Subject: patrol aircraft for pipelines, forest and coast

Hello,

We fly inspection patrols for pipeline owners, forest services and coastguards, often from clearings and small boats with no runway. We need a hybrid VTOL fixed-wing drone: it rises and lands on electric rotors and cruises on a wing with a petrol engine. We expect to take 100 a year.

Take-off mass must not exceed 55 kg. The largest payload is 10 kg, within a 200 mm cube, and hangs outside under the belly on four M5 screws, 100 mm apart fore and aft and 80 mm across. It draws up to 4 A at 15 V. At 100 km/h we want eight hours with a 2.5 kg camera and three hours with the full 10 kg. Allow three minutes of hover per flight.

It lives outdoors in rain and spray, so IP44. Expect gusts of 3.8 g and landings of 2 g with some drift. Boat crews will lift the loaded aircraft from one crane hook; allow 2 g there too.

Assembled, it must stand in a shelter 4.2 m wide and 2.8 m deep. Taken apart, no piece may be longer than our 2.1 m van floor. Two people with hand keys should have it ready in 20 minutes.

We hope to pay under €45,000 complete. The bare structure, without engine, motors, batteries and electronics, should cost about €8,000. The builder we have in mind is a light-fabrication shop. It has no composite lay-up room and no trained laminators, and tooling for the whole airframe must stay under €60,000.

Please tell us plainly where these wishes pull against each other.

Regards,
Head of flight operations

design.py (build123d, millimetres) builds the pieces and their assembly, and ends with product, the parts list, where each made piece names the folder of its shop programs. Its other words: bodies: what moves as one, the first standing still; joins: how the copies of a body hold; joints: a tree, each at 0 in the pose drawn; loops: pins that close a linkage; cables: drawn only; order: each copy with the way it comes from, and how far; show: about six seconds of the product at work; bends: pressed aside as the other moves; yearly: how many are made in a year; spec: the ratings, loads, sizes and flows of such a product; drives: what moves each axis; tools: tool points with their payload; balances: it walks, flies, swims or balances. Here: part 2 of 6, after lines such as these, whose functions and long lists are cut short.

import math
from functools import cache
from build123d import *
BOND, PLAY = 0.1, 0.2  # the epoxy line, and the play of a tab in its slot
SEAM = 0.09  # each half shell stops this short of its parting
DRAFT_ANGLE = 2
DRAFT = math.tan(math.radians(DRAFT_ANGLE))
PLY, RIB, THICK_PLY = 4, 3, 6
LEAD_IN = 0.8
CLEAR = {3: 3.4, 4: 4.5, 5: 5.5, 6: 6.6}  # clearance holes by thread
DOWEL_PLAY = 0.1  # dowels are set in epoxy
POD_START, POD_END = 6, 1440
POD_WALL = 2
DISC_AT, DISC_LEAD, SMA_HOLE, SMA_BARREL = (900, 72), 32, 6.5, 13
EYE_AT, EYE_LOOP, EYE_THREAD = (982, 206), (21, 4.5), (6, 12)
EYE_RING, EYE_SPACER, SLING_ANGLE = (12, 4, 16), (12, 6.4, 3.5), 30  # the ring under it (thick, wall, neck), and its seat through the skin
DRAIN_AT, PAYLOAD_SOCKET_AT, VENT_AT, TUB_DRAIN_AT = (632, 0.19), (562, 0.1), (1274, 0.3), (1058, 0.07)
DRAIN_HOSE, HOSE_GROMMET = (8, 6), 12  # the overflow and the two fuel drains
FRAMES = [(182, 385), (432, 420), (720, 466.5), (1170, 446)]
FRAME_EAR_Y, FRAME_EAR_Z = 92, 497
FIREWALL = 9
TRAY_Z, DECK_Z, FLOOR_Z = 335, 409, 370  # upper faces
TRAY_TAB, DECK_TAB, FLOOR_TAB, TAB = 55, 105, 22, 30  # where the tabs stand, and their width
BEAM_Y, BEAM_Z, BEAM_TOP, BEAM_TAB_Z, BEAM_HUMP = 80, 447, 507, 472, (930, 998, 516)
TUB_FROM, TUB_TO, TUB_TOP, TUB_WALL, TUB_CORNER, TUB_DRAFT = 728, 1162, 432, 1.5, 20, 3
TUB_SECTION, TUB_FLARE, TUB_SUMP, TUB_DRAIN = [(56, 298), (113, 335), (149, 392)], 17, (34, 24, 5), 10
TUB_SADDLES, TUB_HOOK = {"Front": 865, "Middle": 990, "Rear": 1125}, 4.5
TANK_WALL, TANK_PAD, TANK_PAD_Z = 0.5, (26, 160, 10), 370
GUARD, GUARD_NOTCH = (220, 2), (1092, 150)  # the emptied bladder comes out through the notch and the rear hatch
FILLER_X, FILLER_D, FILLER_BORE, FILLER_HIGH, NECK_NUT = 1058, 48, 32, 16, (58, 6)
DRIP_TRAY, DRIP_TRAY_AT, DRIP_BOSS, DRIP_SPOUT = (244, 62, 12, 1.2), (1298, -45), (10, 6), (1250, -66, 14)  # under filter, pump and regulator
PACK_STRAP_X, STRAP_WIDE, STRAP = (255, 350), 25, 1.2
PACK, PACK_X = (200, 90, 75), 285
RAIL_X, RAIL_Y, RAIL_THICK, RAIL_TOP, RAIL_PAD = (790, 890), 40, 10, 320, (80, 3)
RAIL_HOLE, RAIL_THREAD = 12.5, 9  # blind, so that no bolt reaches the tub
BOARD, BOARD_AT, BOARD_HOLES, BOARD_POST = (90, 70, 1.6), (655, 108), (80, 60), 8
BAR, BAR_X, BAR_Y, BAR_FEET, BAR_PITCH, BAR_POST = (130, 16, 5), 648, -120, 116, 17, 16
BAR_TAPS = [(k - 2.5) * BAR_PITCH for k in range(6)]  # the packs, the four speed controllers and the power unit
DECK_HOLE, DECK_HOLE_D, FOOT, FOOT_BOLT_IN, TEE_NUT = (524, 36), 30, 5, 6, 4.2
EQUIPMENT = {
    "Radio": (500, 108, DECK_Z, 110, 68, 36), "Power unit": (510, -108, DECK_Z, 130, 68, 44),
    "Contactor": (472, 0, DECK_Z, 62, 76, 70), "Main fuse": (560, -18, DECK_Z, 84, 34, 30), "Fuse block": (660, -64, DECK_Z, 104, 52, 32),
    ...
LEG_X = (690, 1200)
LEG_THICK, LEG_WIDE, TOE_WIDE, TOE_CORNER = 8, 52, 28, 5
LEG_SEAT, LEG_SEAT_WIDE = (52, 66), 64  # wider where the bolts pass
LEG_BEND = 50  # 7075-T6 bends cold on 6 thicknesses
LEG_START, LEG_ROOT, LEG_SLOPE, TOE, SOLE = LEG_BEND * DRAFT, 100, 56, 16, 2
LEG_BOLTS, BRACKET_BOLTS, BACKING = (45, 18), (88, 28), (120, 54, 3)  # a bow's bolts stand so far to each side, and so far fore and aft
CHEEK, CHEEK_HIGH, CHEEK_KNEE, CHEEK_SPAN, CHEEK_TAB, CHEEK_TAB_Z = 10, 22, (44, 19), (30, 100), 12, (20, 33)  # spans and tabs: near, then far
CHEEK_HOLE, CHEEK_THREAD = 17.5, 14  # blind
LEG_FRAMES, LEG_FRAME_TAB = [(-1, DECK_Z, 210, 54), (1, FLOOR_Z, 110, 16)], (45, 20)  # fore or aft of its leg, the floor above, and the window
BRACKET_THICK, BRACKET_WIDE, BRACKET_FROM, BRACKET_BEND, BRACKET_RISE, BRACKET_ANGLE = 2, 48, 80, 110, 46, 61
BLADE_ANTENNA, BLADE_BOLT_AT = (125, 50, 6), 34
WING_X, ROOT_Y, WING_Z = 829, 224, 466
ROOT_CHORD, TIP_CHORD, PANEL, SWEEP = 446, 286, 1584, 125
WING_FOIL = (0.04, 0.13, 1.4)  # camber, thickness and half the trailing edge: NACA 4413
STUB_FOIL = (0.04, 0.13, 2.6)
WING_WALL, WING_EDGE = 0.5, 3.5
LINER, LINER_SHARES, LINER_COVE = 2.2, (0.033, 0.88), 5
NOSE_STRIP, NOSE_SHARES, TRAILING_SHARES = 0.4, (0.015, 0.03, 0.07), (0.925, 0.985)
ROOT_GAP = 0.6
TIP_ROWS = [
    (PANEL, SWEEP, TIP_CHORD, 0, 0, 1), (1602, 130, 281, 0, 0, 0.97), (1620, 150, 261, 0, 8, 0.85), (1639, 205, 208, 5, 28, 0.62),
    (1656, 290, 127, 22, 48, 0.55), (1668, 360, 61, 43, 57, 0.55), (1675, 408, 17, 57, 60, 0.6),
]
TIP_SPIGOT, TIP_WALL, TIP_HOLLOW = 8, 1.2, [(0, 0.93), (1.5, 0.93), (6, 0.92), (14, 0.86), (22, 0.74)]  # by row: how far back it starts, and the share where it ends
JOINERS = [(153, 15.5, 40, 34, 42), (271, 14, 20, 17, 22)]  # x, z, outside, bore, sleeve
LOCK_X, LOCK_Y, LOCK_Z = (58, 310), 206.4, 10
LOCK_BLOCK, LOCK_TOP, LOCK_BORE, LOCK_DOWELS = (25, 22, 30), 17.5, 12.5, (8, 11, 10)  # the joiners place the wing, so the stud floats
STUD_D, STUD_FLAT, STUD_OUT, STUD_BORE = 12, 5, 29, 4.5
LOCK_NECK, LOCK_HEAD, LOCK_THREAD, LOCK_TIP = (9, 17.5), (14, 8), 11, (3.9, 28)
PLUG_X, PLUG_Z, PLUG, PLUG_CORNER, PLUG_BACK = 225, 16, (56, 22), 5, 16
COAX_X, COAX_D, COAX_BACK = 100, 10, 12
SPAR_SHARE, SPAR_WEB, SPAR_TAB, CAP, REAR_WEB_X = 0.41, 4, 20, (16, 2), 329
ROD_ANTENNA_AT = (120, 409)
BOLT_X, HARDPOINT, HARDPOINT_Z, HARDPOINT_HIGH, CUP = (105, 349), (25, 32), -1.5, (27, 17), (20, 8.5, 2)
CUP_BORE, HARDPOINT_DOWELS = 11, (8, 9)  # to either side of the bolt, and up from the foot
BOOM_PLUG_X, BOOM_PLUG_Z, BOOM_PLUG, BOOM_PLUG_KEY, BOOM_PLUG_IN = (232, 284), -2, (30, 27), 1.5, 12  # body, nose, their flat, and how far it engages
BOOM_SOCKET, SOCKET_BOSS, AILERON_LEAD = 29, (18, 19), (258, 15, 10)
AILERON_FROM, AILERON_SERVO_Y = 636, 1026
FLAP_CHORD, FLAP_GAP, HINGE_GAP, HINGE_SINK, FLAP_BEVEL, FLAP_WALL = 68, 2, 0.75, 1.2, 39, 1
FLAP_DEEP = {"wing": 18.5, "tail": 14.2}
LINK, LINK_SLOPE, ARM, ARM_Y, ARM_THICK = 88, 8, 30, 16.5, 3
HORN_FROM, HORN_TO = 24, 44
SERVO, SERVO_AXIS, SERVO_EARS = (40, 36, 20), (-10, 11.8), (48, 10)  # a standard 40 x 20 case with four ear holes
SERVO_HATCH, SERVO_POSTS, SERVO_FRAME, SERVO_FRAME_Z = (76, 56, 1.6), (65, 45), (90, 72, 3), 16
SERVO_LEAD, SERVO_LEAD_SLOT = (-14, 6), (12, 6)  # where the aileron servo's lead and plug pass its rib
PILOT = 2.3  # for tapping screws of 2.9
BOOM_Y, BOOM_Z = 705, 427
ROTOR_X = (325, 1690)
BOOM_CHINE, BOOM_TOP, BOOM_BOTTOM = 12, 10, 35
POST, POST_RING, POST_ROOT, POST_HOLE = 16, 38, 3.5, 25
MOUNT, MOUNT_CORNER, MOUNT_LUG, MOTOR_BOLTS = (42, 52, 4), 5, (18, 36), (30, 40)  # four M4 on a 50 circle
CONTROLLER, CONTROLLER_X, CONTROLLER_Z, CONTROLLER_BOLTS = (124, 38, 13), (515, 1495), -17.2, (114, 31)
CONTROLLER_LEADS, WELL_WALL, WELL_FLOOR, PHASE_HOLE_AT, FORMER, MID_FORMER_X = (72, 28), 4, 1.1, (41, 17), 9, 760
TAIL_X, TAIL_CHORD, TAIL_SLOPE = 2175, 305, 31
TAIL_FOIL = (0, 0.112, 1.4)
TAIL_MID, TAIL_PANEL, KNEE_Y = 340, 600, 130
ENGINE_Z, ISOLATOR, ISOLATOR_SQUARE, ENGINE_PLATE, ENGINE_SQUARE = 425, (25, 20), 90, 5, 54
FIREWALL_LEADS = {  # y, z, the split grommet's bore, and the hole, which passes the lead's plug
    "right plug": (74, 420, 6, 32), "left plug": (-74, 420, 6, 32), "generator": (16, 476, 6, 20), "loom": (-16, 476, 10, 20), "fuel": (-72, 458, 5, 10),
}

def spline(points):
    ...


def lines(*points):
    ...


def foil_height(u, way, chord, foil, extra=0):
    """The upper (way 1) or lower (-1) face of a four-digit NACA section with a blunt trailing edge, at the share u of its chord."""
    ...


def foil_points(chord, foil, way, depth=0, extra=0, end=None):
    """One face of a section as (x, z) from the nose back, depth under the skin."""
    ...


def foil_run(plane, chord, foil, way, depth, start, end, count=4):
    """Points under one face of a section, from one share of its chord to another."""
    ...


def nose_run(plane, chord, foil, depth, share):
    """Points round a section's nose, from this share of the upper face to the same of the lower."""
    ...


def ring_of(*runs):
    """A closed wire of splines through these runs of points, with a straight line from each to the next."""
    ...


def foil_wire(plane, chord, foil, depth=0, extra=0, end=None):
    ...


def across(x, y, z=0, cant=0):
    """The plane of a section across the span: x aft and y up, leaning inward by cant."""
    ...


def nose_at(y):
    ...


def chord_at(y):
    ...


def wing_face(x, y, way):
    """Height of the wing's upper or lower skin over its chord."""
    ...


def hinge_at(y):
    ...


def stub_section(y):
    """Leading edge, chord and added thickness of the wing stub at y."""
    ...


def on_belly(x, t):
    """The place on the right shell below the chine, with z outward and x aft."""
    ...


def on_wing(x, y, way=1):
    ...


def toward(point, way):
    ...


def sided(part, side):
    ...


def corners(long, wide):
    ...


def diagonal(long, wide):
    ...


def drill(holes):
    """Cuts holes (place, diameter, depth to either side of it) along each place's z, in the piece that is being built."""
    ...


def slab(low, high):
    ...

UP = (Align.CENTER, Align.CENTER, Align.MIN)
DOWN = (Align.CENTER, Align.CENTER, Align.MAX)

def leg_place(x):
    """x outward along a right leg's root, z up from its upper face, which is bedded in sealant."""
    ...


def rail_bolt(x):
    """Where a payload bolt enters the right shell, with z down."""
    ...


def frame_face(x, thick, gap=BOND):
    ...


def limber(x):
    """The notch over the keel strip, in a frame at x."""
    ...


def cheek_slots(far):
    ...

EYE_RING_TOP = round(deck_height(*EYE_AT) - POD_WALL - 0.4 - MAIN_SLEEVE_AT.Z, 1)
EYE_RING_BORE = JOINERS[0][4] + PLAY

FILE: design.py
def eye_ring_face(root=4):
    _, wall, neck = EYE_RING
    with BuildSketch() as ring:
        Circle(EYE_RING_BORE / 2 + wall)
        Rectangle(neck, EYE_RING_TOP, align=(Align.CENTER, Align.MIN))
        fillet([v for v in ring.vertices() if abs(abs(v.X) - neck / 2) < 0.01 and v.Y < EYE_RING_TOP - 1], root)
    return ring.sketch.face()


def make_eye_ring():
    """Bonded round the main sleeve and tapped for a lifting eye, which is drawn tight on a steel spacer: the skin carries none of the lift"""
    with BuildPart() as ring:
        extrude(eye_ring_face(), amount=EYE_RING[0] / 2, both=True)
        Hole(EYE_RING_BORE / 2)
        drill([(toward((0, EYE_RING_TOP, 0), (0, 1, 0)), EYE_THREAD[0], EYE_RING_TOP / 2)])
    return ring.part


def make_firewall():
    with BuildPart() as wall:
        with BuildSketch():
            add(frame_face(POD_END - FIREWALL / 2, FIREWALL))
            with Locations((0, ENGINE_Z)), Locations(*corners(ISOLATOR_SQUARE, ISOLATOR_SQUARE)):
                Circle(CLEAR[6] / 2, mode=Mode.SUBTRACT)
            for y, z, _, hole in FIREWALL_LEADS.values():
                with Locations((y, z)):
                    Circle(hole / 2, mode=Mode.SUBTRACT)
            with Locations((-FLOOR_TAB, FLOOR_Z - PLY - BOND), (FLOOR_TAB, FLOOR_Z - PLY - BOND)):  # higher than the tabs
                Rectangle(TAB + PLAY, 6.5, align=(Align.CENTER, Align.MIN), mode=Mode.SUBTRACT)
        extrude(amount=FIREWALL / 2, both=True)
    return wall.part


def floor_face(start, end, widths, tab_y, tabs=(PLY, PLY)):
    """A floor between two frames' faces, with two tabs at each end; widths: x and half width."""
    side = [(start + 0.1, widths[0]), *widths[1:-1], (end - 0.1, widths[-1])]
    with BuildSketch() as floor:
        Polygon(*((x, -y) for x, y in side), *side[::-1], align=None)
        for x, long in ((start, -tabs[0]), (end, tabs[1])):
            with Locations(*((x + long / 2 - math.copysign(0.5, long), y) for y in (-tab_y, tab_y))):
                Rectangle(abs(long) + 0.6, TAB)
    return floor.sketch


def foot_holes(name):
    return diagonal(*(size - 2 * FOOT_BOLT_IN for size in EQUIPMENT[name][3:5]))


def raised(name):
    """The fuel units stand on the drip tray's bosses."""
    return DRIP_BOSS[1] if name.startswith("Fuel") else 0


def equipment_holes(floor):
    """As x, y and the height of the unit's foot."""
    return [(x + a, y + b, z + raised(name)) for name, (x, y, z, *_) in EQUIPMENT.items() if z == floor for a, b in foot_holes(name)]


def leg_frame_x(k):
    return LEG_X[k] + LEG_FRAMES[k][0] * CHEEK_SPAN[1]


def floor_cuts(k):
    """A floor's holes for its tee nuts, and the slots for the leg frame under it."""
    with BuildSketch() as cuts:
        with Locations(*(at[:2] for at in equipment_holes(LEG_FRAMES[k][1]))):
            Circle(TEE_NUT / 2 + BOND)
        with Locations((leg_frame_x(k), 0)), GridLocations(0, 2 * LEG_FRAME_TAB[0], 1, 2):
            Rectangle(PLY + PLAY, LEG_FRAME_TAB[1] + PLAY)
    return cuts.sketch


def make_battery_tray():
    with BuildPart() as tray:
        with BuildSketch():
            add(floor_face(FRAMES[0][0] + PLY / 2, FRAMES[1][0] - PLY / 2, [96, (250, 110), 118], TRAY_TAB))
            with Locations(*((x, way * (PACK[1] + 2.5)) for x in PACK_STRAP_X for way in (-1, 1))):
                SlotOverall(STRAP_WIDE + 6, 4, mode=Mode.SUBTRACT)
            with Locations((PACK_X + 10, 0)), GridLocations(95, 92, 1, 2):
                Circle(24, mode=Mode.SUBTRACT)
        extrude(amount=PLY / 2, both=True)
    return tray.part


def make_avionics_deck():
    with BuildPart() as deck:
        with BuildSketch():
            add(floor_face(FRAMES[1][0] + PLY / 2, FRAMES[2][0] - PLY / 2, [152, 152], DECK_TAB))
            add(floor_cuts(0), mode=Mode.SUBTRACT)
            with Locations(*((BOARD_AT[0] + a, BOARD_AT[1] + b) for a, b in corners(*BOARD_HOLES))):
                Circle(CLEAR[3] / 2, mode=Mode.SUBTRACT)
            with Locations((BAR_X, BAR_Y)), GridLocations(BAR_FEET, 0, 2, 1):
                Circle(CLEAR[4] / 2, mode=Mode.SUBTRACT)
            with Locations(DECK_HOLE):
                Circle(DECK_HOLE_D / 2, mode=Mode.SUBTRACT)
        extrude(amount=PLY / 2, both=True)
    return deck.part


def make_rear_floor():
    with BuildPart() as floor:
        with BuildSketch():
            add(floor_face(FRAMES[3][0] + PLY / 2, POD_END - FIREWALL, [95, 76], FLOOR_TAB, (PLY, FIREWALL)))
            add(floor_cuts(1), mode=Mode.SUBTRACT)
            with Locations(DRIP_SPOUT[:2]):
                Circle(DRAIN_HOSE[0] / 2 + 1, mode=Mode.SUBTRACT)
        extrude(amount=PLY / 2, both=True)
    return floor.part


def make_wing_beam():
    """One of two beams that hang frames C and D on the joiners' sleeves; it is deepest at the main one."""
    rise, fall, crest = BEAM_HUMP
    start, end = FRAMES[2][0] + PLY / 2 + 0.1, FRAMES[3][0] - PLY / 2 - 0.1
    with BuildPart() as beam:
        with BuildSketch():
            Polygon((start, BEAM_Z), (end, BEAM_Z), (end, FRAME_EAR_Z), (1100, BEAM_TOP), (fall + 5, BEAM_TOP), (fall, crest), (rise, crest), (start, FRAME_EAR_Z), align=None)
            with Locations(((start + end) / 2, BEAM_TAB_Z)):
                Rectangle(end - start + 2 * PLY, TAB)
            for x, z, _, _, sleeve in JOINERS:
                with Locations((WING_X + x, WING_Z + z)):
                    Circle(sleeve / 2 + 0.15, mode=Mode.SUBTRACT)
            with Locations((770, 474), (822, 476), (875, 479)):
                Circle(13, mode=Mode.SUBTRACT)
            with Locations((WING_X + COAX_X, WING_Z + PLUG_Z), (WING_X + PLUG_X - 19, WING_Z + PLUG_Z - 4)):  # the coaxial lead and the wing's loom
                Circle(7, mode=Mode.SUBTRACT)
        extrude(amount=THICK_PLY / 2, both=True)
    return beam.part


STUB_RIB_Y = ROOT_Y - ROOT_GAP - THICK_PLY / 2


def sleeve_holes():
    """As x, z and diameter."""
    return [(x, z, sleeve + 0.3) for x, z, _, _, sleeve in JOINERS]


def root_openings():
    """What the stub rib and the root rib both have: the seats of the sleeves and of the two connectors."""
    with BuildSketch() as openings:
        for x, z, d in (*sleeve_holes(), (COAX_X, PLUG_Z, COAX_D + PLAY)):
            with Locations((x, z)):
                Circle(d / 2)
        with Locations((PLUG_X, PLUG_Z)):
            RectangleRounded(PLUG[0] + PLAY, PLUG[1] + PLAY, PLUG_CORNER)
    return openings.sketch


def lock_dowels(x=0, z=0):
    return [(x + way * LOCK_DOWELS[0], z + LOCK_DOWELS[1]) for way in (-1, 1)]


def make_stub_rib():
    nose, chord, extra = stub_section(ROOT_Y - ROOT_GAP)
    with BuildPart() as rib:
        with BuildSketch():
            add(Face(foil_wire(Plane((nose - WING_X, 0, 0)), chord, STUB_FOIL, POD_WALL + BOND, extra, 0.92 * chord)))
            add(root_openings(), mode=Mode.SUBTRACT)
            for x in LOCK_X:
                with Locations((x, LOCK_Z)):
                    Circle(LOCK_BORE / 2 + PLAY, mode=Mode.SUBTRACT)
                with Locations(*lock_dowels(x, LOCK_Z)):
                    Circle((3 + DOWEL_PLAY) / 2, mode=Mode.SUBTRACT)
        extrude(amount=THICK_PLY / 2, both=True)
    return rib.part


def make_lock_block():
    """Dowelled to the stub rib, it takes a wing's stud along y; the lock pin screws down and its tip passes through the stud into the far wall."""
    with BuildPart() as block:
        with Locations((0, 0, LOCK_TOP)):
            Box(*LOCK_BLOCK, align=DOWN)
        Cylinder(LOCK_BORE / 2, LOCK_BLOCK[1], rotation=(90, 0, 0), mode=Mode.SUBTRACT)
        chamfer(block.edges().filter_by(GeomType.CIRCLE).sort_by(Axis.Y)[-1], LEAD_IN)
        Cylinder(2.5, LOCK_TOP, align=UP, mode=Mode.SUBTRACT)
        Cylinder(2.1, LOCK_BLOCK[2], align=DOWN, mode=Mode.SUBTRACT)
        drill([(toward((x, LOCK_BLOCK[1] / 2, z), (0, 1, 0)), 3 + DOWEL_PLAY, LOCK_DOWELS[2] + 0.5) for x, z in lock_dowels()])
    return block.part


def lock_pin_outline():
    """Radius and z, from the tip to the top; z 0 bears on the block. The head is knurled."""
    (tip, reach), (neck, long), (head, high) = LOCK_TIP, LOCK_NECK, LOCK_HEAD
    return [(tip / 2 - LEAD_IN, -reach), (tip / 2, LEAD_IN - reach), (tip / 2, -LOCK_THREAD), (2.5, 0.55 - LOCK_THREAD), (2.5, -2), (1.9, -2), (1.9, 0),
            (neck / 2, 0), (neck / 2, long), (head / 2, long), (head / 2, long + high - 1), (head / 2 - 1, long + high)]


def make_lock_pin():
    outline = lock_pin_outline()
    with BuildPart() as pin:
        with BuildSketch(Plane.XZ):
            Polygon((0, outline[0][1]), *outline, (0, outline[-1][1]), align=None)
        revolve(axis=Axis.Z)
    return pin.part


def tank_face(depth=0, top=TUB_TOP + 3 * TUB_CORNER):
    """The tub's section, run on above its rim."""
    y, z = TUB_SECTION[-1]
    side = [*TUB_SECTION, (y + (top - z) * math.tan(math.radians(TUB_FLARE)), top)]
    with BuildSketch() as section:
        Polygon(*side, *((-y, z) for y, z in side[::-1]), align=None)
        fillet(section.vertices(), TUB_CORNER + 6)
        if depth:
            offset(amount=-depth)
    return section.sketch


def tank_body(section, depth):
    """A section between the tub's drafted ends."""
    lean = math.radians(TUB_DRAFT)
    with BuildPart() as body:
        with BuildSketch(Plane.YZ.offset(TUB_FROM - TUB_CORNER)):
            add(section)
        extrude(amount=TUB_TO - TUB_FROM + 2 * TUB_CORNER)
        for x, way in ((TUB_FROM, 1), (TUB_TO, -1)):
            split(bisect_by=Plane((x, 0, TUB_TOP), z_dir=(way * math.cos(lean), 0, math.sin(lean))).offset(depth))
        fillet([edge for k in (0, -1) for edge in body.faces().sort_by(Axis.X)[k].edges()], TUB_CORNER - depth)
    return body.part


def sump_place():
    """The underside of the tub's sump, over its hole in the belly."""
    return Pos(*tuple(on_belly(*TUB_DRAIN_AT).position)[:2], TUB_SECTION[0][1] - TUB_SUMP[2])


def tub_body(depth=0):
    mouth, floor, deep = TUB_SUMP
    with BuildPart() as body:
        add(tank_body(tank_face(depth), depth))
        split(bisect_by=Plane.XY.offset(TUB_TOP + depth), keep=Keep.BOTTOM)
        with Locations(sump_place() * Pos(0, 0, depth)):
            Cone(floor / 2 - 0.4 * depth, mouth / 2 - 0.4 * depth, deep, align=UP)
        rims = [edge for edge in body.edges().filter_by(GeomType.CIRCLE) if edge.is_closed]
        for rim, radius in zip(sorted(rims, key=lambda edge: edge.radius), (4 - depth, 2 + depth)):
            fillet(body.edges().sort_by_distance(rim @ 0.5)[0], radius)
    return body.part


def make_tank_tub():
    """Lies on the rails' pads and in three saddles, so that no petrol reaches the shells"""
    with BuildPart() as tub:
        add(tub_body())
        add(tub_body(TUB_WALL), mode=Mode.SUBTRACT)
        drill([(sump_place(), TUB_DRAIN + PLAY, TUB_SUMP[2])])
    return tub.part


def make_tub_saddle(name):
    """Slides along the tub, hooks over its rim and is bonded to both shells; flat as seen from behind"""
    x, (y, z) = TUB_SADDLES[name], TUB_SECTION[-1]
    rim = y + (TUB_TOP - z) * math.tan(math.radians(TUB_FLARE))
    above = lambda z, wide: Face.make_rect(wide, 300).translate((0, z + 150, 0))
    with BuildPart() as saddle:
        with BuildSketch():
            add(frame_face(x, PLY, 2 * BOND))
            add([tank_face(-BOND) - above(TUB_TOP + PLAY, 500), above(TUB_TOP - 1, 2 * (rim - TUB_HOOK)), above(TUB_TOP + TUB_HOOK, 500), limber(x)], mode=Mode.SUBTRACT)
        extrude(amount=PLY / 2, both=True)
    return saddle.part


TANK_TOP = BEAM_Z - BOND - GUARD[1]


def make_tank_guard():
    """Bonded under the beams, it holds the bladder down, carries its neck and keeps the leads off it"""
    with BuildPart() as guard:
        with BuildSketch():
            with Locations(((TUB_FROM + TUB_TO) / 2, 0)):
                RectangleRounded(TUB_TO - TUB_FROM, GUARD[0], 15)
            with Locations((GUARD_NOTCH[0], 0)):
                RectangleRounded(TUB_TO, GUARD_NOTCH[1], 15, align=(Align.MIN, Align.CENTER), mode=Mode.SUBTRACT)
            with Locations((FILLER_X, 0)):
                Circle(FILLER_D / 2 + PLAY, mode=Mode.SUBTRACT)
        extrude(amount=GUARD[1] / 2, both=True)
    return guard.part


def make_tank():
    """15 litres, just ahead of the centre of gravity, and drawn full. Its baffles are left out"""
    seat = TUB_WALL + 0.05
    outside, inside = (tank_body(tank_face(depth, TANK_TOP + seat), depth) for depth in (seat, seat + TANK_WALL))
    with BuildPart() as tank:
        add(outside)
        add(inside, mode=Mode.SUBTRACT)
        with Locations((FILLER_X, 0, TANK_TOP - TANK_WALL / 2)):
            Cylinder(NECK_NUT[0] / 2 + 3, 3, align=DOWN)
            Cylinder(FILLER_D / 2, BEAM_Z + FILLER_HIGH - TANK_TOP + TANK_WALL / 2, align=UP)
        drill([(Pos(FILLER_X, 0, BEAM_Z), FILLER_BORE, 2 * FILLER_HIGH)])
    return tank.part


def make_drip_tray():
    """Lies under every hose joint behind the tank; the units' screws pass through bosses that stand clear of its floor"""
    long, wide, high, wall = DRIP_TRAY
    units = {name: row for name, row in EQUIPMENT.items() if raised(name)}
    with BuildPart() as tray:
        with Locations(DRIP_TRAY_AT):
            add(make_box(long, wide, high, 6))
            with Locations((0, 0, wall)):
                add(make_box(long - 2 * wall, wide - 2 * wall, high, 6 - wall), mode=Mode.SUBTRACT)
        for name, (x, y, _, *size, _) in units.items():
            with Locations((x, y)), Locations(*corners(*(side - 2 * FOOT_BOLT_IN for side in size))):
                Cylinder(DRIP_BOSS[0] / 2, DRIP_BOSS[1], align=UP)
            drill([(Pos(x + a, y + b, 0), CLEAR[3], high) for a, b in foot_holes(name)])
        with Locations(DRIP_SPOUT[:2]):
            Cylinder(DRAIN_HOSE[1] / 2 + 0.25, DRIP_SPOUT[2], align=DOWN)
            Hole(DRAIN_HOSE[1] / 2 - 1)
    return tray.part


RAIL_SADDLE = TUB_SECTION[0][1] - RAIL_PAD[1]


def rail_face(x):
    """Between the belly and the tub, flat as seen from behind."""
    with BuildSketch() as rail:
        add(frame_face(x, RAIL_THICK))
        add([tank_face(-RAIL_PAD[1]), limber(x)], mode=Mode.SUBTRACT)
        with Locations((0, RAIL_TOP)):
            Rectangle(500, 300, align=(Align.CENTER, Align.MIN), mode=Mode.SUBTRACT)
    return rail.sketch.face()


def rail_holes(k):
    """Where the payload's bolts enter the rail's lower edge."""
    return [toward((way * RAIL_Y, rail_bolt(RAIL_X[k]).position.Z + POD_WALL + BOND, 0), (0, -1, 0)) for way in (-1, 1)]


def make_payload_rail(k):
    """Bonded across the belly, it cradles the tub and is tapped for two of the payload's bolts"""
    with BuildPart() as rail:
        extrude(rail_face(RAIL_X[k]), amount=RAIL_THICK / 2, both=True)
        drill([(place, d, deep) for place in rail_holes(k) for d, deep in ((5, RAIL_THREAD), (4.2, RAIL_HOLE - 1.3))])
    return rail.part


def make_bus_bar():
    """The lift circuit's return; its live side is the covered fuse block."""
    with BuildPart() as bar:
        with BuildSketch():
            RectangleRounded(BAR[0], BAR[1], 3)
            with GridLocations(BAR_FEET, 0, 2, 1):
                Circle(CLEAR[4] / 2, mode=Mode.SUBTRACT)
            with Locations(*((x, 0) for x in BAR_TAPS)):
                Circle(3, mode=Mode.SUBTRACT)
        extrude(amount=BAR[2] / 2, both=True)
    return bar.part


def make_servo_board():
    with BuildPart() as board:
        with BuildSketch():
            Rectangle(*BOARD[:2])
            with Locations(*corners(*BOARD_HOLES)):
                Circle(1.6, mode=Mode.SUBTRACT)
        extrude(amount=BOARD[2])
    return board.part


# ---------------------------------------------------------------- legs

def leg_line():
    """Along the middle of a leg's thickness: the places where the knee starts and ends, the ankle starts and ends."""
    def bend(place, radius, angle):
        return place * Pos(0, 0, math.copysign(radius, angle)) * Rot(0, -angle, 0) * Pos(0, 0, -math.copysign(radius, angle))
    knee = Pos(LEG_ROOT, 0, -LEG_THICK / 2)
    shin = bend(knee, LEG_BEND + LEG_THICK / 2, -LEG_SLOPE - DRAFT_ANGLE)
    ankle_radius = LEG_BEND + LEG_THICK / 2
    drop = (leg_place(0) * bend(shin, ankle_radius, LEG_SLOPE)).position.Z - SOLE - LEG_THICK / 2
    ankle = shin * Pos(drop / math.sin(math.radians(LEG_SLOPE)), 0, 0)
    return knee, shin, ankle, bend(ankle, ankle_radius, LEG_SLOPE)


def bent_strip(place, wide, thick, radius, angle):
    """A bend that starts at this place, heading along its x; a positive angle turns up."""
    face = place * Face.make_rect(wide, thick, Plane.YZ)
    return Solid.revolve(face, abs(angle), Axis((place * Pos(0, 0, math.copysign(radius + thick / 2, angle))).position, Plane(place).y_dir * -math.copysign(1, angle)))


LEG_MIDDLE = Plane.YZ.rotated((0, DRAFT_ANGLE, 0))
LEG_ROOT_EDGE = [(LEG_START, LEG_SEAT_WIDE / 2), (LEG_SEAT[0], LEG_SEAT_WIDE / 2), (LEG_SEAT[1], LEG_WIDE / 2), (LEG_ROOT, LEG_WIDE / 2)]


def leg_bolts():
    """On both halves of the bow."""
    return [half * Pos(LEG_BOLTS[0], way * LEG_BOLTS[1], 0) for half in (Rot(), Rot(0, 2 * DRAFT_ANGLE, 0) * Rot(0, 0, 180)) for way in (-1, 1)]


def bracket_bolts():
    return [Pos(BRACKET_BOLTS[0], way * BRACKET_BOLTS[1] / 2, 0) for way in (-1, 1)]


def make_leg():
    """A bow from toe to toe, so that the bolts and the belly carry none of its bending; built in the frame of its left half."""
    knee, shin, ankle, toe = leg_line()
    long = (ankle.position - shin.position).length
    with BuildPart() as leg:
        with BuildSketch():
            Polygon(*((x, -y) for x, y in LEG_ROOT_EDGE), *LEG_ROOT_EDGE[::-1], align=None)
        extrude(amount=-LEG_THICK)
        add(bent_strip(Pos(LEG_START, 0, -LEG_THICK / 2) * Rot(0, 0, 180), LEG_SEAT_WIDE, LEG_THICK, LEG_BEND, DRAFT_ANGLE))
        add(bent_strip(knee, LEG_WIDE, LEG_THICK, LEG_BEND, -LEG_SLOPE - DRAFT_ANGLE))
        with BuildSketch(Plane(shin)):
            Polygon((0, -LEG_WIDE / 2), (long, -TOE_WIDE / 2), (long, TOE_WIDE / 2), (0, LEG_WIDE / 2), align=None)
        extrude(amount=LEG_THICK / 2, both=True)
        add(bent_strip(ankle, TOE_WIDE, LEG_THICK, LEG_BEND, LEG_SLOPE))
        with BuildSketch(Plane(toe)) as tip:
            Rectangle(TOE, TOE_WIDE, align=(Align.MIN, Align.CENTER))
            fillet(tip.vertices().group_by(Axis.X)[-1], TOE_CORNER)
        extrude(amount=LEG_THICK / 2, both=True)
        mirror(about=LEG_MIDDLE)
        drill([*((place, CLEAR[5], LEG_THICK + 2) for place in leg_bolts()), *((place, 4, LEG_THICK + 2) for place in bracket_bolts())])
    return leg.part


BACKING_RADIUS = 30


def backing_arm():
    """Where the right arm of a backing plate leaves its middle bend, at half its thickness; z 0 is the plate's lowest line."""
    radius = BACKING_RADIUS + BACKING[2] / 2
    return Pos(0, 0, BACKING_RADIUS + BACKING[2]) * Rot(0, -DRAFT_ANGLE, 0) * Pos(0, 0, -radius)


def backing_holes():
    reach = (POD_WALL + 0.1) * DRAFT + (BACKING_RADIUS + BACKING[2]) * math.sin(math.radians(DRAFT_ANGLE))
    return [turn * backing_arm() * Pos(LEG_BOLTS[0] - reach, way * LEG_BOLTS[1], 0) for turn in (Rot(), Rot(0, 0, 180)) for way in (-1, 1)]


def make_backing_plate():
    """Spans both shells inside a leg pad, bent to its two slopes, and spreads the bolts' grip over the skin"""
    with BuildPart() as plate:
        add(bent_strip(Pos(0, 0, BACKING[2] / 2), BACKING[1], BACKING[2], BACKING_RADIUS, DRAFT_ANGLE))
        with Locations(backing_arm()):
            Box(BACKING[0] / 2, BACKING[1], BACKING[2], align=(Align.MIN, Align.CENTER, Align.CENTER))
        mirror(about=Plane.YZ)
        drill([(place, CLEAR[5], 5) for place in backing_holes()])
    return plate.part


def cheek_face():
    (near, far), (near_z, far_z), (knee_x, knee_z), bolt = CHEEK_SPAN, CHEEK_TAB_Z, CHEEK_KNEE, LEG_BOLTS[1]
    heel, toe, wall = BOND + PLY / 2 - near, BACKING[1] / 2, far - PLY / 2 - BOND
    under = [(-near - PLY / 2, near_z), (heel, near_z), (heel, 0), (toe, 0), (knee_x, knee_z), (wall, far_z - 2), (wall, far_z), (far + PLY / 2, far_z)]
    over = [(far + PLY / 2, far_z + CHEEK_TAB), (wall - 6, far_z + CHEEK_TAB), (knee_x - 4, knee_z + CHEEK_HIGH - 5), (bolt + 6, CHEEK_HIGH), (5 - bolt, CHEEK_HIGH),
            (heel + 6, near_z + CHEEK_TAB), (-near - PLY / 2, near_z + CHEEK_TAB)]
    with BuildSketch() as cheek:
        Polygon(*under, *over, align=None)
        fillet([cheek.vertices().sort_by_distance(at)[0] for at in (under[4], *over[2:5])], 8)
    return cheek.sketch.face()


def cheek_holes():
    return [toward((way * LEG_BOLTS[1], 0, 0), (0, -1, 0)) for way in (-1, 1)]


def make_leg_cheek():
    """Stands on a backing plate, is tapped for two of a bow's bolts, and leads their pitching moment into two frames"""
    with BuildPart() as cheek:
        extrude(cheek_face(), amount=CHEEK / 2, both=True)
        drill([(place, d, deep) for place in cheek_holes() for d, deep in ((5, CHEEK_THREAD), (4.2, CHEEK_HOLE - 1.3))])
    return cheek.part


def make_leg_frame(k):
    """Takes the far tabs of a leg's cheeks, and leads their load into the flanks and the floor above; flat as seen from behind"""
    _, floor, window_wide, window_high = LEG_FRAMES[k]
    (tab_y, tab), under, x = LEG_FRAME_TAB, floor - PLY - BOND, leg_frame_x(k)
    with BuildPart() as frame:
        with BuildSketch():
            add(frame_face(x, PLY))
            with Locations((0, under - 5)):
                Rectangle(500, 300, align=(Align.CENTER, Align.MIN), mode=Mode.SUBTRACT)
            with Locations((0, under)), GridLocations(2 * tab_y, 0, 2, 1):
                Rectangle(tab + 10, 10, align=(Align.CENTER, Align.MAX))
                Rectangle(tab, 2 * PLY - PLAY)
            with Locations((0, under - 18 - window_high / 2)):
                SlotOverall(window_wide, window_high, mode=Mode.SUBTRACT)
            add([*cheek_slots(True), limber(x)], mode=Mode.SUBTRACT)
        extrude(amount=PLY / 2, both=True)
    return frame.part


BRACKET_RADIUS = 3


def bracket_arm():
    """Where the antenna bracket's rising arm starts, at half its thickness, in the leg's frame."""
    radius = BRACKET_RADIUS + BRACKET_THICK / 2
    return Pos(BRACKET_BEND, 0, BRACKET_THICK / 2 + radius) * Rot(0, -BRACKET_ANGLE, 0) * Pos(0, 0, -radius)


def make_antenna_bracket():
    with BuildPart() as bracket:
        with Locations((BRACKET_FROM, 0, 0)):
            Box(BRACKET_BEND - BRACKET_FROM, BRACKET_WIDE, BRACKET_THICK, align=(Align.MIN, Align.CENTER, Align.MIN))
        add(bent_strip(Pos(BRACKET_BEND, 0, BRACKET_THICK / 2), BRACKET_WIDE, BRACKET_THICK, BRACKET_RADIUS, BRACKET_ANGLE))
        with Locations(bracket_arm()):
            Box(BRACKET_RISE, BRACKET_WIDE, BRACKET_THICK, align=(Align.MIN, Align.CENTER, Align.CENTER))
        drill([(base * Pos(0, way * BRACKET_BOLTS[1] / 2, 0), CLEAR[4], 3)
               for base in (Pos(BRACKET_BOLTS[0], 0, 0), bracket_arm() * Pos(BLADE_BOLT_AT, 0, 0)) for way in (-1, 1)])
    return bracket.part


# ---------------------------------------------------------------- wing

def hinge_point(y):
    return Vector(hinge_at(y), y, wing_face(hinge_at(y), y, 1) - HINGE_SINK)


SKEW = (hinge_at(0) - hinge_at(PANEL)) / PANEL
# A hinge's frame stands at its servo: y along the hinge, x aft, z up.
AILERON_HINGE = Plane(hinge_point(AILERON_SERVO_Y), (1, SKEW, 0), Vector(1, SKEW, 0).cross(hinge_point(PANEL) - hinge_point(AILERON_FROM))).location
TAIL_HINGE = Pos(TAIL_CHORD - FLAP_CHORD, 0, foil_height(1 - FLAP_CHORD / TAIL_CHORD, 1, TAIL_CHORD, TAIL_FOIL) - HINGE_SINK)
HINGES = {"wing": AILERON_HINGE, "tail": TAIL_HINGE}
FLAP_SPAN = {"wing": (AILERON_FROM + FLAP_GAP + 1 - AILERON_SERVO_Y, PANEL - FLAP_GAP - AILERON_SERVO_Y), "tail": (FLAP_GAP - TAIL_PANEL / 2, TAIL_PANEL / 2 - FLAP_GAP)}
SERVO_SHAFT = Rot(0, -LINK_SLOPE, 0) * Pos(-LINK, 0, 0) * Rot(0, LINK_SLOPE, 0)
SERVO_TILT = {"wing": 2.3, "tail": 4.1}  # the slope of the lower skin


def droop(kind):
    """The angle at which a control surface's upper face falls to the trailing edge."""
    return math.degrees(math.asin((HINGES[kind].position.Z + HINGE_SINK - WING_FOIL[2]) / FLAP_CHORD))


def servo_bay(kind):
    """The middle of a servo hatch's outer face."""
    return HINGES[kind] * SERVO_SHAFT * Rot(0, -SERVO_TILT[kind], 0) * Pos(-SERVO_AXIS[0], 0, -SERVO_AXIS[1])


def drafted(place, long, wide, way, grow):
    """A block that stands on this place and widens with draft toward way."""
    rings = [Wire.make_rect(long + 2 * (grow + z * DRAFT), wide + 2 * (grow + z * DRAFT), Plane.XY.offset(way * z)) for z in (-10, 60)]
    return place * Solid.make_loft(rings, True)


def wing_plan(way, depth):
    """The wing from above, less the aileron's cove and the servo's well."""
    turn = Rot(0, 0, math.degrees(math.atan(SKEW)))
    hinge, well = AILERON_HINGE.position, servo_bay("wing").position
    cove = lambda y: hinge_at(y) - HINGE_GAP + hinge.Z * DRAFT - depth
    edge = lambda y: hinge_at(y) + FLAP_CHORD - depth
    step, start, end = AILERON_FROM - depth, -20, PANEL + 20
    with BuildSketch() as plan:
        Polygon((-20, start), (edge(start), start), (edge(step), step), (cove(step), step), (cove(end), end), (-20, end), align=None)
        for vertex, radius in zip(plan.vertices().group_by(Axis.Y)[1].sort_by(Axis.X), (3 + depth, 4 - depth)):
            fillet(plan.vertices().sort_by_distance(vertex)[0], radius)
        if way < 0:
            with Locations(Pos(well.X, well.Y) * turn):
                RectangleRounded(SERVO_HATCH[0] + 1.4 + 2 * depth, SERVO_HATCH[1] + 1.4 + 2 * depth, 3.7 + depth, mode=Mode.SUBTRACT)
    return plan.sketch.face()


def wing_room(way, depth):
    """The wing above or below its chord, with round edges at the back; inside the skin it runs on past its open ends."""
    sections = []
    for y in (-5 * depth, PANEL + 5 * depth):
        face = [across(nose_at(y), y).from_local_coords(p) for p in foil_points(chord_at(y), WING_FOIL, way, depth, end=chord_at(y) + 3)]
        under = [Vector(p.X, y, -8 * way) for p in (face[-1], face[0])]
        sections.append(Wire([spline(face), *lines(face[-1], *under, face[0])]))
    with BuildPart() as room:
        extrude(wing_plan(way, depth - 6 * DRAFT).translate((0, 0, -6 * way)), amount=54 if way > 0 else 24, dir=(0, 0, way), taper=DRAFT_ANGLE)
        add(Solid.make_loft(sections, True), mode=Mode.INTERSECT)
        skin = room.faces().filter_by(lambda f: f.center().Z * way > 0).sort_by(SortBy.AREA)[-1]
        fillet([e for e in skin.edges() if e.bounding_box().min.X > 200], WING_EDGE - depth)
        split(bisect_by=Plane.XY.offset(0 if depth else way * SEAM), keep=Keep.TOP if way > 0 else Keep.BOTTOM)
    return room.part


BOOM_AT = BOOM_Y - ROOT_Y


def wing_skin_holes(way):
    """Drilled holes: place, diameter, depth to either side."""
    upright = lambda x: Pos(x, BOOM_AT, wing_face(x, BOOM_AT, way)) * Rot(90 - 90 * way, 0, 0)
    if way > 0:
        return [(upright(BOLT_X[0]), CUP[0] + 0.5, 6), (upright(BOLT_X[1]), CUP_BORE, 5), (on_wing(*ROD_ANTENNA_AT), SMA_HOLE, 4)]
    return [*((upright(x), POST_HOLE, 4) for x in BOLT_X), *((upright(x), BOOM_PLUG[0] + 1, 4) for x in BOOM_PLUG_X)]


@cache
def right_wing_skin(way):
    with BuildPart() as skin:
        add(wing_room(way, 0))
        add(wing_room(way, WING_WALL), mode=Mode.SUBTRACT)
        drill(wing_skin_holes(way))
    return skin.part


def make_wing_skin(way, side):
    return sided(right_wing_skin(way), side)


BOOM_RIB, SERVO_RIB = HARDPOINT[1] / 2 + BOND + RIB / 2, SERVO_FRAME[1] / 2 + BOND + RIB / 2

# Ribs. The two at the boom are aluminium: they carry the boom, and pass the spar's moment to the joiner.
# Rows: out from the root, thickness, skew, lightening holes as shares of the chord
RIBS = [
    (THICK_PLY / 2 + 0.3, THICK_PLY, 0, ()), (240, RIB, 0, (0.1, 0.19, 0.5, 0.68)),
    (BOOM_AT - BOOM_RIB, RIB, 0, (0.08,)), (BOOM_AT + BOOM_RIB, RIB, 0, (0.08, 0.29)), (740, RIB, 0, (0.1, 0.21, 0.32, 0.51, 0.62)),
    (AILERON_SERVO_Y - SERVO_RIB, RIB, SKEW, (0.1, 0.21, 0.32)), (AILERON_SERVO_Y + SERVO_RIB, RIB, SKEW, (0.1, 0.21, 0.32)),
    (1320, RIB, 0, (0.1, 0.21, 0.32, 0.52, 0.63)), (PANEL - TIP_SPIGOT - BOND - RIB / 2, RIB, 0, (0.1, 0.21, 0.32, 0.52, 0.63)),
]
WEB_SPAN = (RIBS[0][0] + THICK_PLY / 2 + BOND, RIBS[-1][0] - RIB / 2 - BOND)
SKIN_SEAT = WING_WALL + BOND
LINER_SEAT = SKIN_SEAT + LINER + BOND
CAP_SEAT = LINER_SEAT + CAP[1] + BOND
SLEEVE_HUMP = 36  # rib C reaches up to the skin over the main sleeve


def wing_run(y, way, depth, start, end, count=4):
    return foil_run(across(nose_at(y), y), chord_at(y), WING_FOIL, way, depth, start, end, count)


@cache
def right_liner(way):
    """Foam with a carbon face, cut to its template and bonded all over the inside of a skin"""
    sections = [ring_of(wing_run(y, way, SKIN_SEAT, *LINER_SHARES, 16), wing_run(y, way, SKIN_SEAT + LINER, *LINER_SHARES[::-1], 16)) for y in WEB_SPAN]
    step, well = AILERON_FROM - LINER_COVE, servo_bay("wing").position
    with BuildPart() as liner:
        add(Solid.make_loft(sections, True))
        with BuildSketch():
            Polygon((hinge_at(step) - LINER_COVE, step), (ROOT_CHORD, step), (ROOT_CHORD, PANEL), (hinge_at(PANEL) - LINER_COVE, PANEL), align=None)
            if way > 0:
                with Locations((JOINERS[0][0], RIBS[2][0])):
                    Rectangle(SLEEVE_HUMP + 1, RIB + 1)
            else:
                with Locations((BOLT_X[1], BOOM_AT)):
                    Rectangle(HARDPOINT[0] + 2, HARDPOINT[1] + 1)
                with Locations((well.X, well.Y)):
                    Rectangle(SERVO_HATCH[0] + 9, SERVO_HATCH[1] + 9)
        extrude(amount=60, both=True, mode=Mode.SUBTRACT)
        drill([(place, d, deep + LINER) for place, d, deep in wing_skin_holes(way)])
    return liner.part


def make_liner(way, side):
    return sided(right_liner(way), side)


def make_nose_strip(side):
    """Carbon tape inside the leading edge: it backs the seam and laps onto both liners"""
    tight, step, lap = NOSE_SHARES

    def section(y):
        layer = lambda more: [wing_run(y, 1, LINER_SEAT + more, lap, step), nose_run(across(nose_at(y), y), chord_at(y), WING_FOIL, SKIN_SEAT + BOND + more, tight),
                              wing_run(y, -1, LINER_SEAT + more, step, lap)]
        return ring_of(*layer(0), *(run[::-1] for run in layer(NOSE_STRIP)[::-1]))

    with BuildPart() as strip:
        add(Solid.make_loft([section(y) for y in WEB_SPAN], True))
    return sided(strip.part, side)


def make_trailing_strip(side):
    """A foam wedge that both skins are bonded to, from the root to the aileron"""
    sections = [ring_of(wing_run(y, 1, SKIN_SEAT, *TRAILING_SHARES), wing_run(y, -1, SKIN_SEAT, *TRAILING_SHARES[::-1])) for y in (1, AILERON_FROM - LINER_COVE)]
    with BuildPart() as strip:
        add(Solid.make_loft(sections, True))
    return sided(strip.part, side)


def hardpoint_dowels(x=0, z=0):
    return [(x + way * HARDPOINT_DOWELS[0], z + HARDPOINT_DOWELS[1]) for way in (-1, 1)]


def boom_rib_holes():
    """The dowels of the hardpoints, the bosses of the sockets and the aileron's lead: x, z and diameter."""
    return [*((x, z, 3 + DOWEL_PLAY) for at in BOLT_X for x, z in hardpoint_dowels(at, HARDPOINT_Z)),
            *((x, BOOM_PLUG_Z + SOCKET_BOSS[1], SOCKET_BOSS[0] + PLAY) for x in BOOM_PLUG_X), AILERON_LEAD]


def stud_seat():
    """The flat clocks a stud's cross hole upright."""
    with BuildSketch() as seat:
        Circle((STUD_D + BOND) / 2)
        with Locations((0, -STUD_FLAT - BOND / 2)):
            Rectangle(STUD_D, STUD_D, align=(Align.CENTER, Align.MAX), mode=Mode.SUBTRACT)
    return seat.sketch


def rib_y(k, x):
    return RIBS[k][0] + RIBS[k][2] * (x - hinge_at(AILERON_SERVO_Y))


def rib_place(k):
    return Pos(0, rib_y(k, 0), 0) * Rot(0, 0, math.degrees(math.atan(RIBS[k][2]))) * across(0, 0).location


def spar_x(y):
    return nose_at(y) + SPAR_SHARE * chord_at(y)


def mean_z(x, y):
    return (wing_face(x, y, 1) + wing_face(x, y, -1)) / 2


def make_rib(k):
    """Flat, as seen from the root. The end ribs fit the skins; the inner ones fit the liners, and drop into the two webs on half laps."""
    _, thick, _, holes = RIBS[k]
    y = rib_y(k, spar_x(RIBS[k][0]))
    outer, spar = y + thick / 2, spar_x(y)
    last = k == len(RIBS) - 1
    inner = 0 < k and not last
    end = nose_at(y) + (LINER_SHARES[1] if inner else 0.92) * chord_at(y) if y < AILERON_FROM else REAR_WEB_X + 9 if last else REAR_WEB_X - RIB / 2 - BOND
    section = lambda depth: Face(foil_wire(Plane((nose_at(outer), 0, 0)), chord_at(outer), WING_FOIL, depth, end=0.94 * chord_at(outer)))
    band = lambda start, stop: Face.make_rect(stop - start, 200).translate(((start + stop) / 2, 0, 0))
    with BuildPart() as rib:
        with BuildSketch():
            add(section(LINER_SEAT if inner else SKIN_SEAT))
            add(band(end, ROOT_CHORD + 10), mode=Mode.SUBTRACT)
            if inner:
                add(band(0, nose_at(outer) + NOSE_SHARES[2] * chord_at(outer) + 3) - section(LINER_SEAT + NOSE_STRIP + BOND), mode=Mode.SUBTRACT)
                for way in (1, -1):
                    slope = math.degrees(math.atan(wing_face(spar + 0.5, y, way) - wing_face(spar - 0.5, y, way)))
                    with Locations(Pos(spar, wing_face(spar, y, way)) * Rot(0, 0, slope)):
                        Rectangle(CAP[0] + 0.6, 2 * CAP_SEAT, mode=Mode.SUBTRACT)
                for x, web in ((spar, SPAR_WEB), (REAR_WEB_X, RIB))[:2 if y < AILERON_FROM else 1]:
                    with Locations((x, mean_z(x, y))):
                        Rectangle(web + 0.35, 60, align=(Align.CENTER, Align.MAX), mode=Mode.SUBTRACT)
            if k == 0:
                with Locations((spar, mean_z(spar_x(0), 0))):
                    Rectangle(SPAR_WEB + 0.6, SPAR_TAB + PLAY, mode=Mode.SUBTRACT)
                add([root_openings(), *(stud_seat().translate((x, LOCK_Z, 0)) for x in LOCK_X)], mode=Mode.SUBTRACT)
            if k == 2:
                add(section(SKIN_SEAT) & Face.make_rect(SLEEVE_HUMP, 40).translate((JOINERS[0][0], JOINERS[0][1] + 20, 0)))
            for x, z, d in {1: sleeve_holes(), 2: [sleeve_holes()[0], *boom_rib_holes()], 3: boom_rib_holes()}.get(k, ()):
                with Locations((x, z)):
                    Circle(d / 2, mode=Mode.SUBTRACT)
            for share in holes:
                x = nose_at(y) + share * chord_at(y)
                with Locations((x, mean_z(x, y))):
                    Circle(min(round(wing_face(x, y, 1) - mean_z(x, y)) - 10, 15), mode=Mode.SUBTRACT)
            if k == 5:  # the servo's lead passes under the frame
                with Locations((servo_bay("wing").position.X + SERVO_LEAD[0], SERVO_LEAD[1])):
                    SlotOverall(*SERVO_LEAD_SLOT, mode=Mode.SUBTRACT)
        extrude(amount=thick / 2, both=True)
    return rib.part


SPAR_SWEEP = math.atan((spar_x(PANEL) - spar_x(0)) / PANEL)


def make_web(main):
    """The main spar's shear web or the rear web; x runs out from the root."""
    x_at, stretch = (spar_x, 1 / math.cos(SPAR_SWEEP)) if main else (lambda y: REAR_WEB_X, 1)
    seat, thick = (CAP_SEAT, SPAR_WEB) if main else (LINER_SEAT, RIB)
    stations = WEB_SPAN if main else [WEB_SPAN[0] + (WEB_SPAN[1] - WEB_SPAN[0]) * k / 4 for k in range(5)]
    upper, lower = ([(y * stretch, way * (min(way * wing_face(x_at(y) + side, y, way) for side in (-thick / 2, thick / 2)) - seat)) for y in stations] for way in (1, -1))
    crossings = [rib_y(k, x_at(RIBS[k][0])) for k in range(1, len(RIBS) - 1 if main else 4)]
    with BuildPart() as web:
        with BuildSketch():
            Polygon(*lower, *upper[::-1], align=None)
            with Locations(*((y * stretch, mean_z(x_at(y), y) - BOND) for y in crossings)):
                Rectangle(RIB + 0.35, 60, align=(Align.CENTER, Align.MIN), mode=Mode.SUBTRACT)
            if main:
                with Locations(*((y * stretch, mean_z(x_at(y), y)) for y in (640, 860, 1150, 1240, 1400, 1490))):
                    Circle(8, mode=Mode.SUBTRACT)
                with Locations((WEB_SPAN[0], mean_z(spar_x(0), 0))):
                    Rectangle(2 * THICK_PLY - 0.4, SPAR_TAB)
        extrude(amount=thick / 2, both=True)
    return web.part


def cap_place(way):
    y = sum(WEB_SPAN) / 2
    return on_wing(spar_x(y), y, way) * Pos(0, 0, -way * (LINER_SEAT + CAP[1] / 2))


def make_spar_cap():
    """A pultruded strip along the spar's line."""
    with BuildPart() as cap:
        Box(CAP[0], WEB_SPAN[1] - WEB_SPAN[0], CAP[1])
    return cap.part


def stud_outline():
    """Radius and z, from the tip to the flange; z 0 bears on the root rib."""
    r = STUD_D / 2 - 0.03
    return [(r - 1.5, -STUD_OUT), (r, 1.5 - STUD_OUT), (r, 0), (9, 0), (9, 3)]


STUD_Y = RIBS[0][0] + THICK_PLY / 2
STUD_CROSS = LOCK_Y - ROOT_Y - STUD_Y


def make_lock_stud():
    outline = stud_outline()
    with BuildPart() as stud:
        with BuildSketch(Plane.XZ):
            Polygon((0, outline[0][1]), *outline, (0, outline[-1][1]), align=None)
        revolve(axis=Axis.Z)
        add(slab((-STUD_D, -STUD_D, -STUD_OUT), (-STUD_FLAT, STUD_D, 0)), mode=Mode.SUBTRACT)
        drill([(toward((0, 0, STUD_CROSS), (1, 0, 0)), STUD_BORE, 8)])
    return stud.part


def make_hardpoint(high):
    """Dowelled and bonded between two ribs; a boom bolt draws it onto its post."""
    with BuildPart() as block:
        Box(*HARDPOINT, high, align=UP)
        Hole(CLEAR[6] / 2)
        drill([(toward((x, 0, z), (0, 1, 0)), 3 + DOWEL_PLAY, HARDPOINT[1]) for x, z in hardpoint_dowels()])
    return block.part


def make_bolt_cup():
    with BuildPart() as cup:
        Cylinder(CUP[0] / 2, CUP[1], align=UP)
        with Locations((0, 0, CUP[1])):
            CounterBoreHole(CLEAR[6] / 2, CUP_BORE / 2, CUP[1] - CUP[2])
    return cup.part


def tip_section(row, depth=0, end=None):
    y, nose, chord, rise, cant, thin = row
    return foil_wire(across(nose, y, rise, cant), chord, tuple(f * thin for f in WING_FOIL), depth, end=end and end * chord)


@cache
def right_tip():
    """A shell that is open toward the wing, on a spigot into the skins."""
    root = lambda y: (y, *TIP_ROWS[0][1:])
    hollow = [tip_section((max(y, PANEL + TIP_WALL), nose + back, chord - back, *rest), TIP_WALL, end) for (y, nose, chord, *rest), (back, end) in zip(TIP_ROWS, TIP_HOLLOW)]
    y, _, _, rise, cant, _ = TIP_ROWS[3]  # solid from here on, where it curls up
    with BuildPart() as tip:
        add(Solid.make_loft([tip_section(row) for row in TIP_ROWS]))
        add(Solid.make_loft([tip_section(root(y), SKIN_SEAT, 0.74) for y in (PANEL - TIP_SPIGOT, PANEL + 1)], True))
        add(Solid.make_loft(hollow).split(across(0, y - TIP_WALL, rise, cant), Keep.TOP), mode=Mode.SUBTRACT)
        add(Solid.make_loft([tip_section(root(y), SKIN_SEAT + TIP_WALL + 0.2, 0.73) for y in (PANEL - TIP_SPIGOT - 1, PANEL + 2 * TIP_WALL)], True), mode=Mode.SUBTRACT)
    return tip.part.translate((0, BOND, 0))


def make_wing_tip(side):
    return sided(right_tip(), side)


def flap_outline(kind):
    """A control surface's section about its hinge, x along its upper face; the front is bevelled for its travel."""
    deep = FLAP_DEEP[kind]
    return [(HINGE_GAP, HINGE_SINK), (HINGE_GAP, 0), (HINGE_GAP + deep * math.tan(math.radians(FLAP_BEVEL)), -deep), (FLAP_CHORD, HINGE_SINK - 2.2), (FLAP_CHORD, HINGE_SINK)]


def flap_hollow(kind):
    with BuildSketch() as hollow:
        Polygon(*flap_outline(kind), align=None)
        offset(amount=-FLAP_WALL, kind=Kind.INTERSECTION)
        with Locations((FLAP_CHORD - 4, 0)):
            Rectangle(20, 20, align=(Align.MIN, Align.CENTER), mode=Mode.SUBTRACT)
    return hollow.sketch


def make_flap(kind, side):
    start, end = FLAP_SPAN[kind]
    with BuildPart() as flap:
        with BuildSketch(Plane.XZ.offset(-end)):
            Polygon(*flap_outline(kind), align=None)
            add(flap_hollow(kind), mode=Mode.SUBTRACT)
        extrude(amount=end - start)
        with BuildSketch(Plane.XY.offset(-1)):
            with Locations(((HORN_FROM + HORN_TO) / 2, ARM_Y)):
                SlotCenterToCenter(HORN_TO - HORN_FROM, ARM_THICK + 0.3)
        extrude(amount=-25, mode=Mode.SUBTRACT)
    return sided(flap.part, side)


def horn_pin(kind):
    return Vector(0, -ARM).rotate(Axis.Z, droop(kind))


def make_horn(kind):
    """Flat, in its surface's section; the tongue is bonded through the slot up to the upper wall."""
    pin = horn_pin(kind)
    (x0, z0), (x1, z1) = flap_outline(kind)[2:4]
    under = lambda x: (x, z0 + (z1 - z0) * (x - x0) / (x1 - x0) - BOND)
    top = HINGE_SINK - FLAP_WALL - BOND
    with BuildPart() as horn:
        with BuildSketch():
            with BuildLine():
                eye = CenterArc(pin, 4.5, 130, 160)
                Polyline(eye @ 1, under(HORN_TO + 6), under(HORN_TO), (HORN_TO, top), (HORN_FROM, top), under(HORN_FROM), under(HORN_FROM - 6), eye @ 0)
            make_face()
            with Locations(pin):
                Circle(1.5, mode=Mode.SUBTRACT)
        extrude(amount=ARM_THICK / 2, both=True)
    return horn.part


def make_hinge_tape(kind):
    """Aramid tape, bonded to the cove's wall and to the bevel of the control surface."""
    start, end = FLAP_SPAN[kind]
    wall = [Vector(0.08 - HINGE_GAP + z * DRAFT, -z) for z in (7, 0.4)]
    bevel = [(Vector(HINGE_GAP - 0.1, 0) + Vector(0, -s).rotate(Axis.Z, FLAP_BEVEL)).rotate(Axis.Z, -droop(kind)) for s in (0.3, 8)]
    with BuildPart() as tape:
        with BuildSketch(Plane.XZ.offset(2 - end)):
            Polygon(*wall, *bevel, *(p + Vector(-0.25, -0.2) for p in bevel[::-1]), *(p + Vector(0.25, -0.25) for p in wall[::-1]), align=None)
        extrude(amount=end - start - 4)
    return tape.part.translate((0, -(start + end) / 2, 0))


SERVO_EAR_Y = 2  # the face of the servo's ears that bears on the hatch's lugs
POST_SEAT = 12.5


def make_servo_hatch(side):
    """Carries the servo on two lugs, and screws up into the frame by four posts"""
    with BuildPart() as hatch:
        with BuildSketch():
            RectangleRounded(*SERVO_HATCH[:2], 3)
            with Locations((SERVO_AXIS[0], ARM_Y)):
                RectangleRounded(26, ARM_THICK + 2, 1.5, mode=Mode.SUBTRACT)
        extrude(amount=SERVO_HATCH[2])
        with Locations(*corners(*SERVO_POSTS)):
            Cylinder(4.6, SERVO_FRAME_Z, align=UP)
            Cylinder(3.1, POST_SEAT, align=UP, mode=Mode.SUBTRACT)
            Hole(1.7)
        with GridLocations(SERVO_EARS[0], 0, 2, 1), Locations((0, SERVO_EAR_Y, 0)):
            Box(7, 9, SERVO_AXIS[1] + SERVO_EARS[1] / 2 + 3.5, align=(Align.CENTER, Align.MAX, Align.MIN))
        drill([(toward((x, 0, SERVO_AXIS[1] + z), (0, 1, 0)), PILOT, 8) for x, z in corners(*SERVO_EARS)])
    return sided(hatch.part, side)


def make_servo_frame():
    """Bonded between two ribs"""
    with BuildPart() as frame:
        with BuildSketch():
            Rectangle(*SERVO_FRAME[:2])
            RectangleRounded(56, 54, 1, mode=Mode.SUBTRACT)
        extrude(amount=SERVO_FRAME[2])
        with Locations(*corners(*SERVO_POSTS)):
            Cylinder(3.6, 7, align=UP)
            Hole(PILOT / 2)
    return frame.part


# ---------------------------------------------------------------- booms

BOOM_DECK = BOOM_CHINE + BOOM_TOP


def boom_wells(depth=0, high=9):
    """The lower shell has a well with a flared mouth for each speed controller."""
    flare = WELL_WALL + 0.59 * depth
    floor = [(depth - WELL_FLOOR, depth)] if depth else [(0, -LEAD_IN), (LEAD_IN, LEAD_IN * DRAFT)]  # the sheet's free side rounds the corner
    steps = [*floor, (flare, depth + flare * DRAFT), (high, depth + flare * DRAFT + high - flare)]
    well = Solid.make_loft([Wire.make_rect(CONTROLLER[0] + 2 + 2 * grow, CONTROLLER[1] + 2 + 2 * grow, Plane.XY.offset(depth - z)) for z, grow in steps], True)
    return [Pos(x, 0, CONTROLLER_Z) * well for x in CONTROLLER_X]


def motor_bolts():
    return [(x + a, b) for x in ROTOR_X for a, b in corners(*MOTOR_BOLTS)]
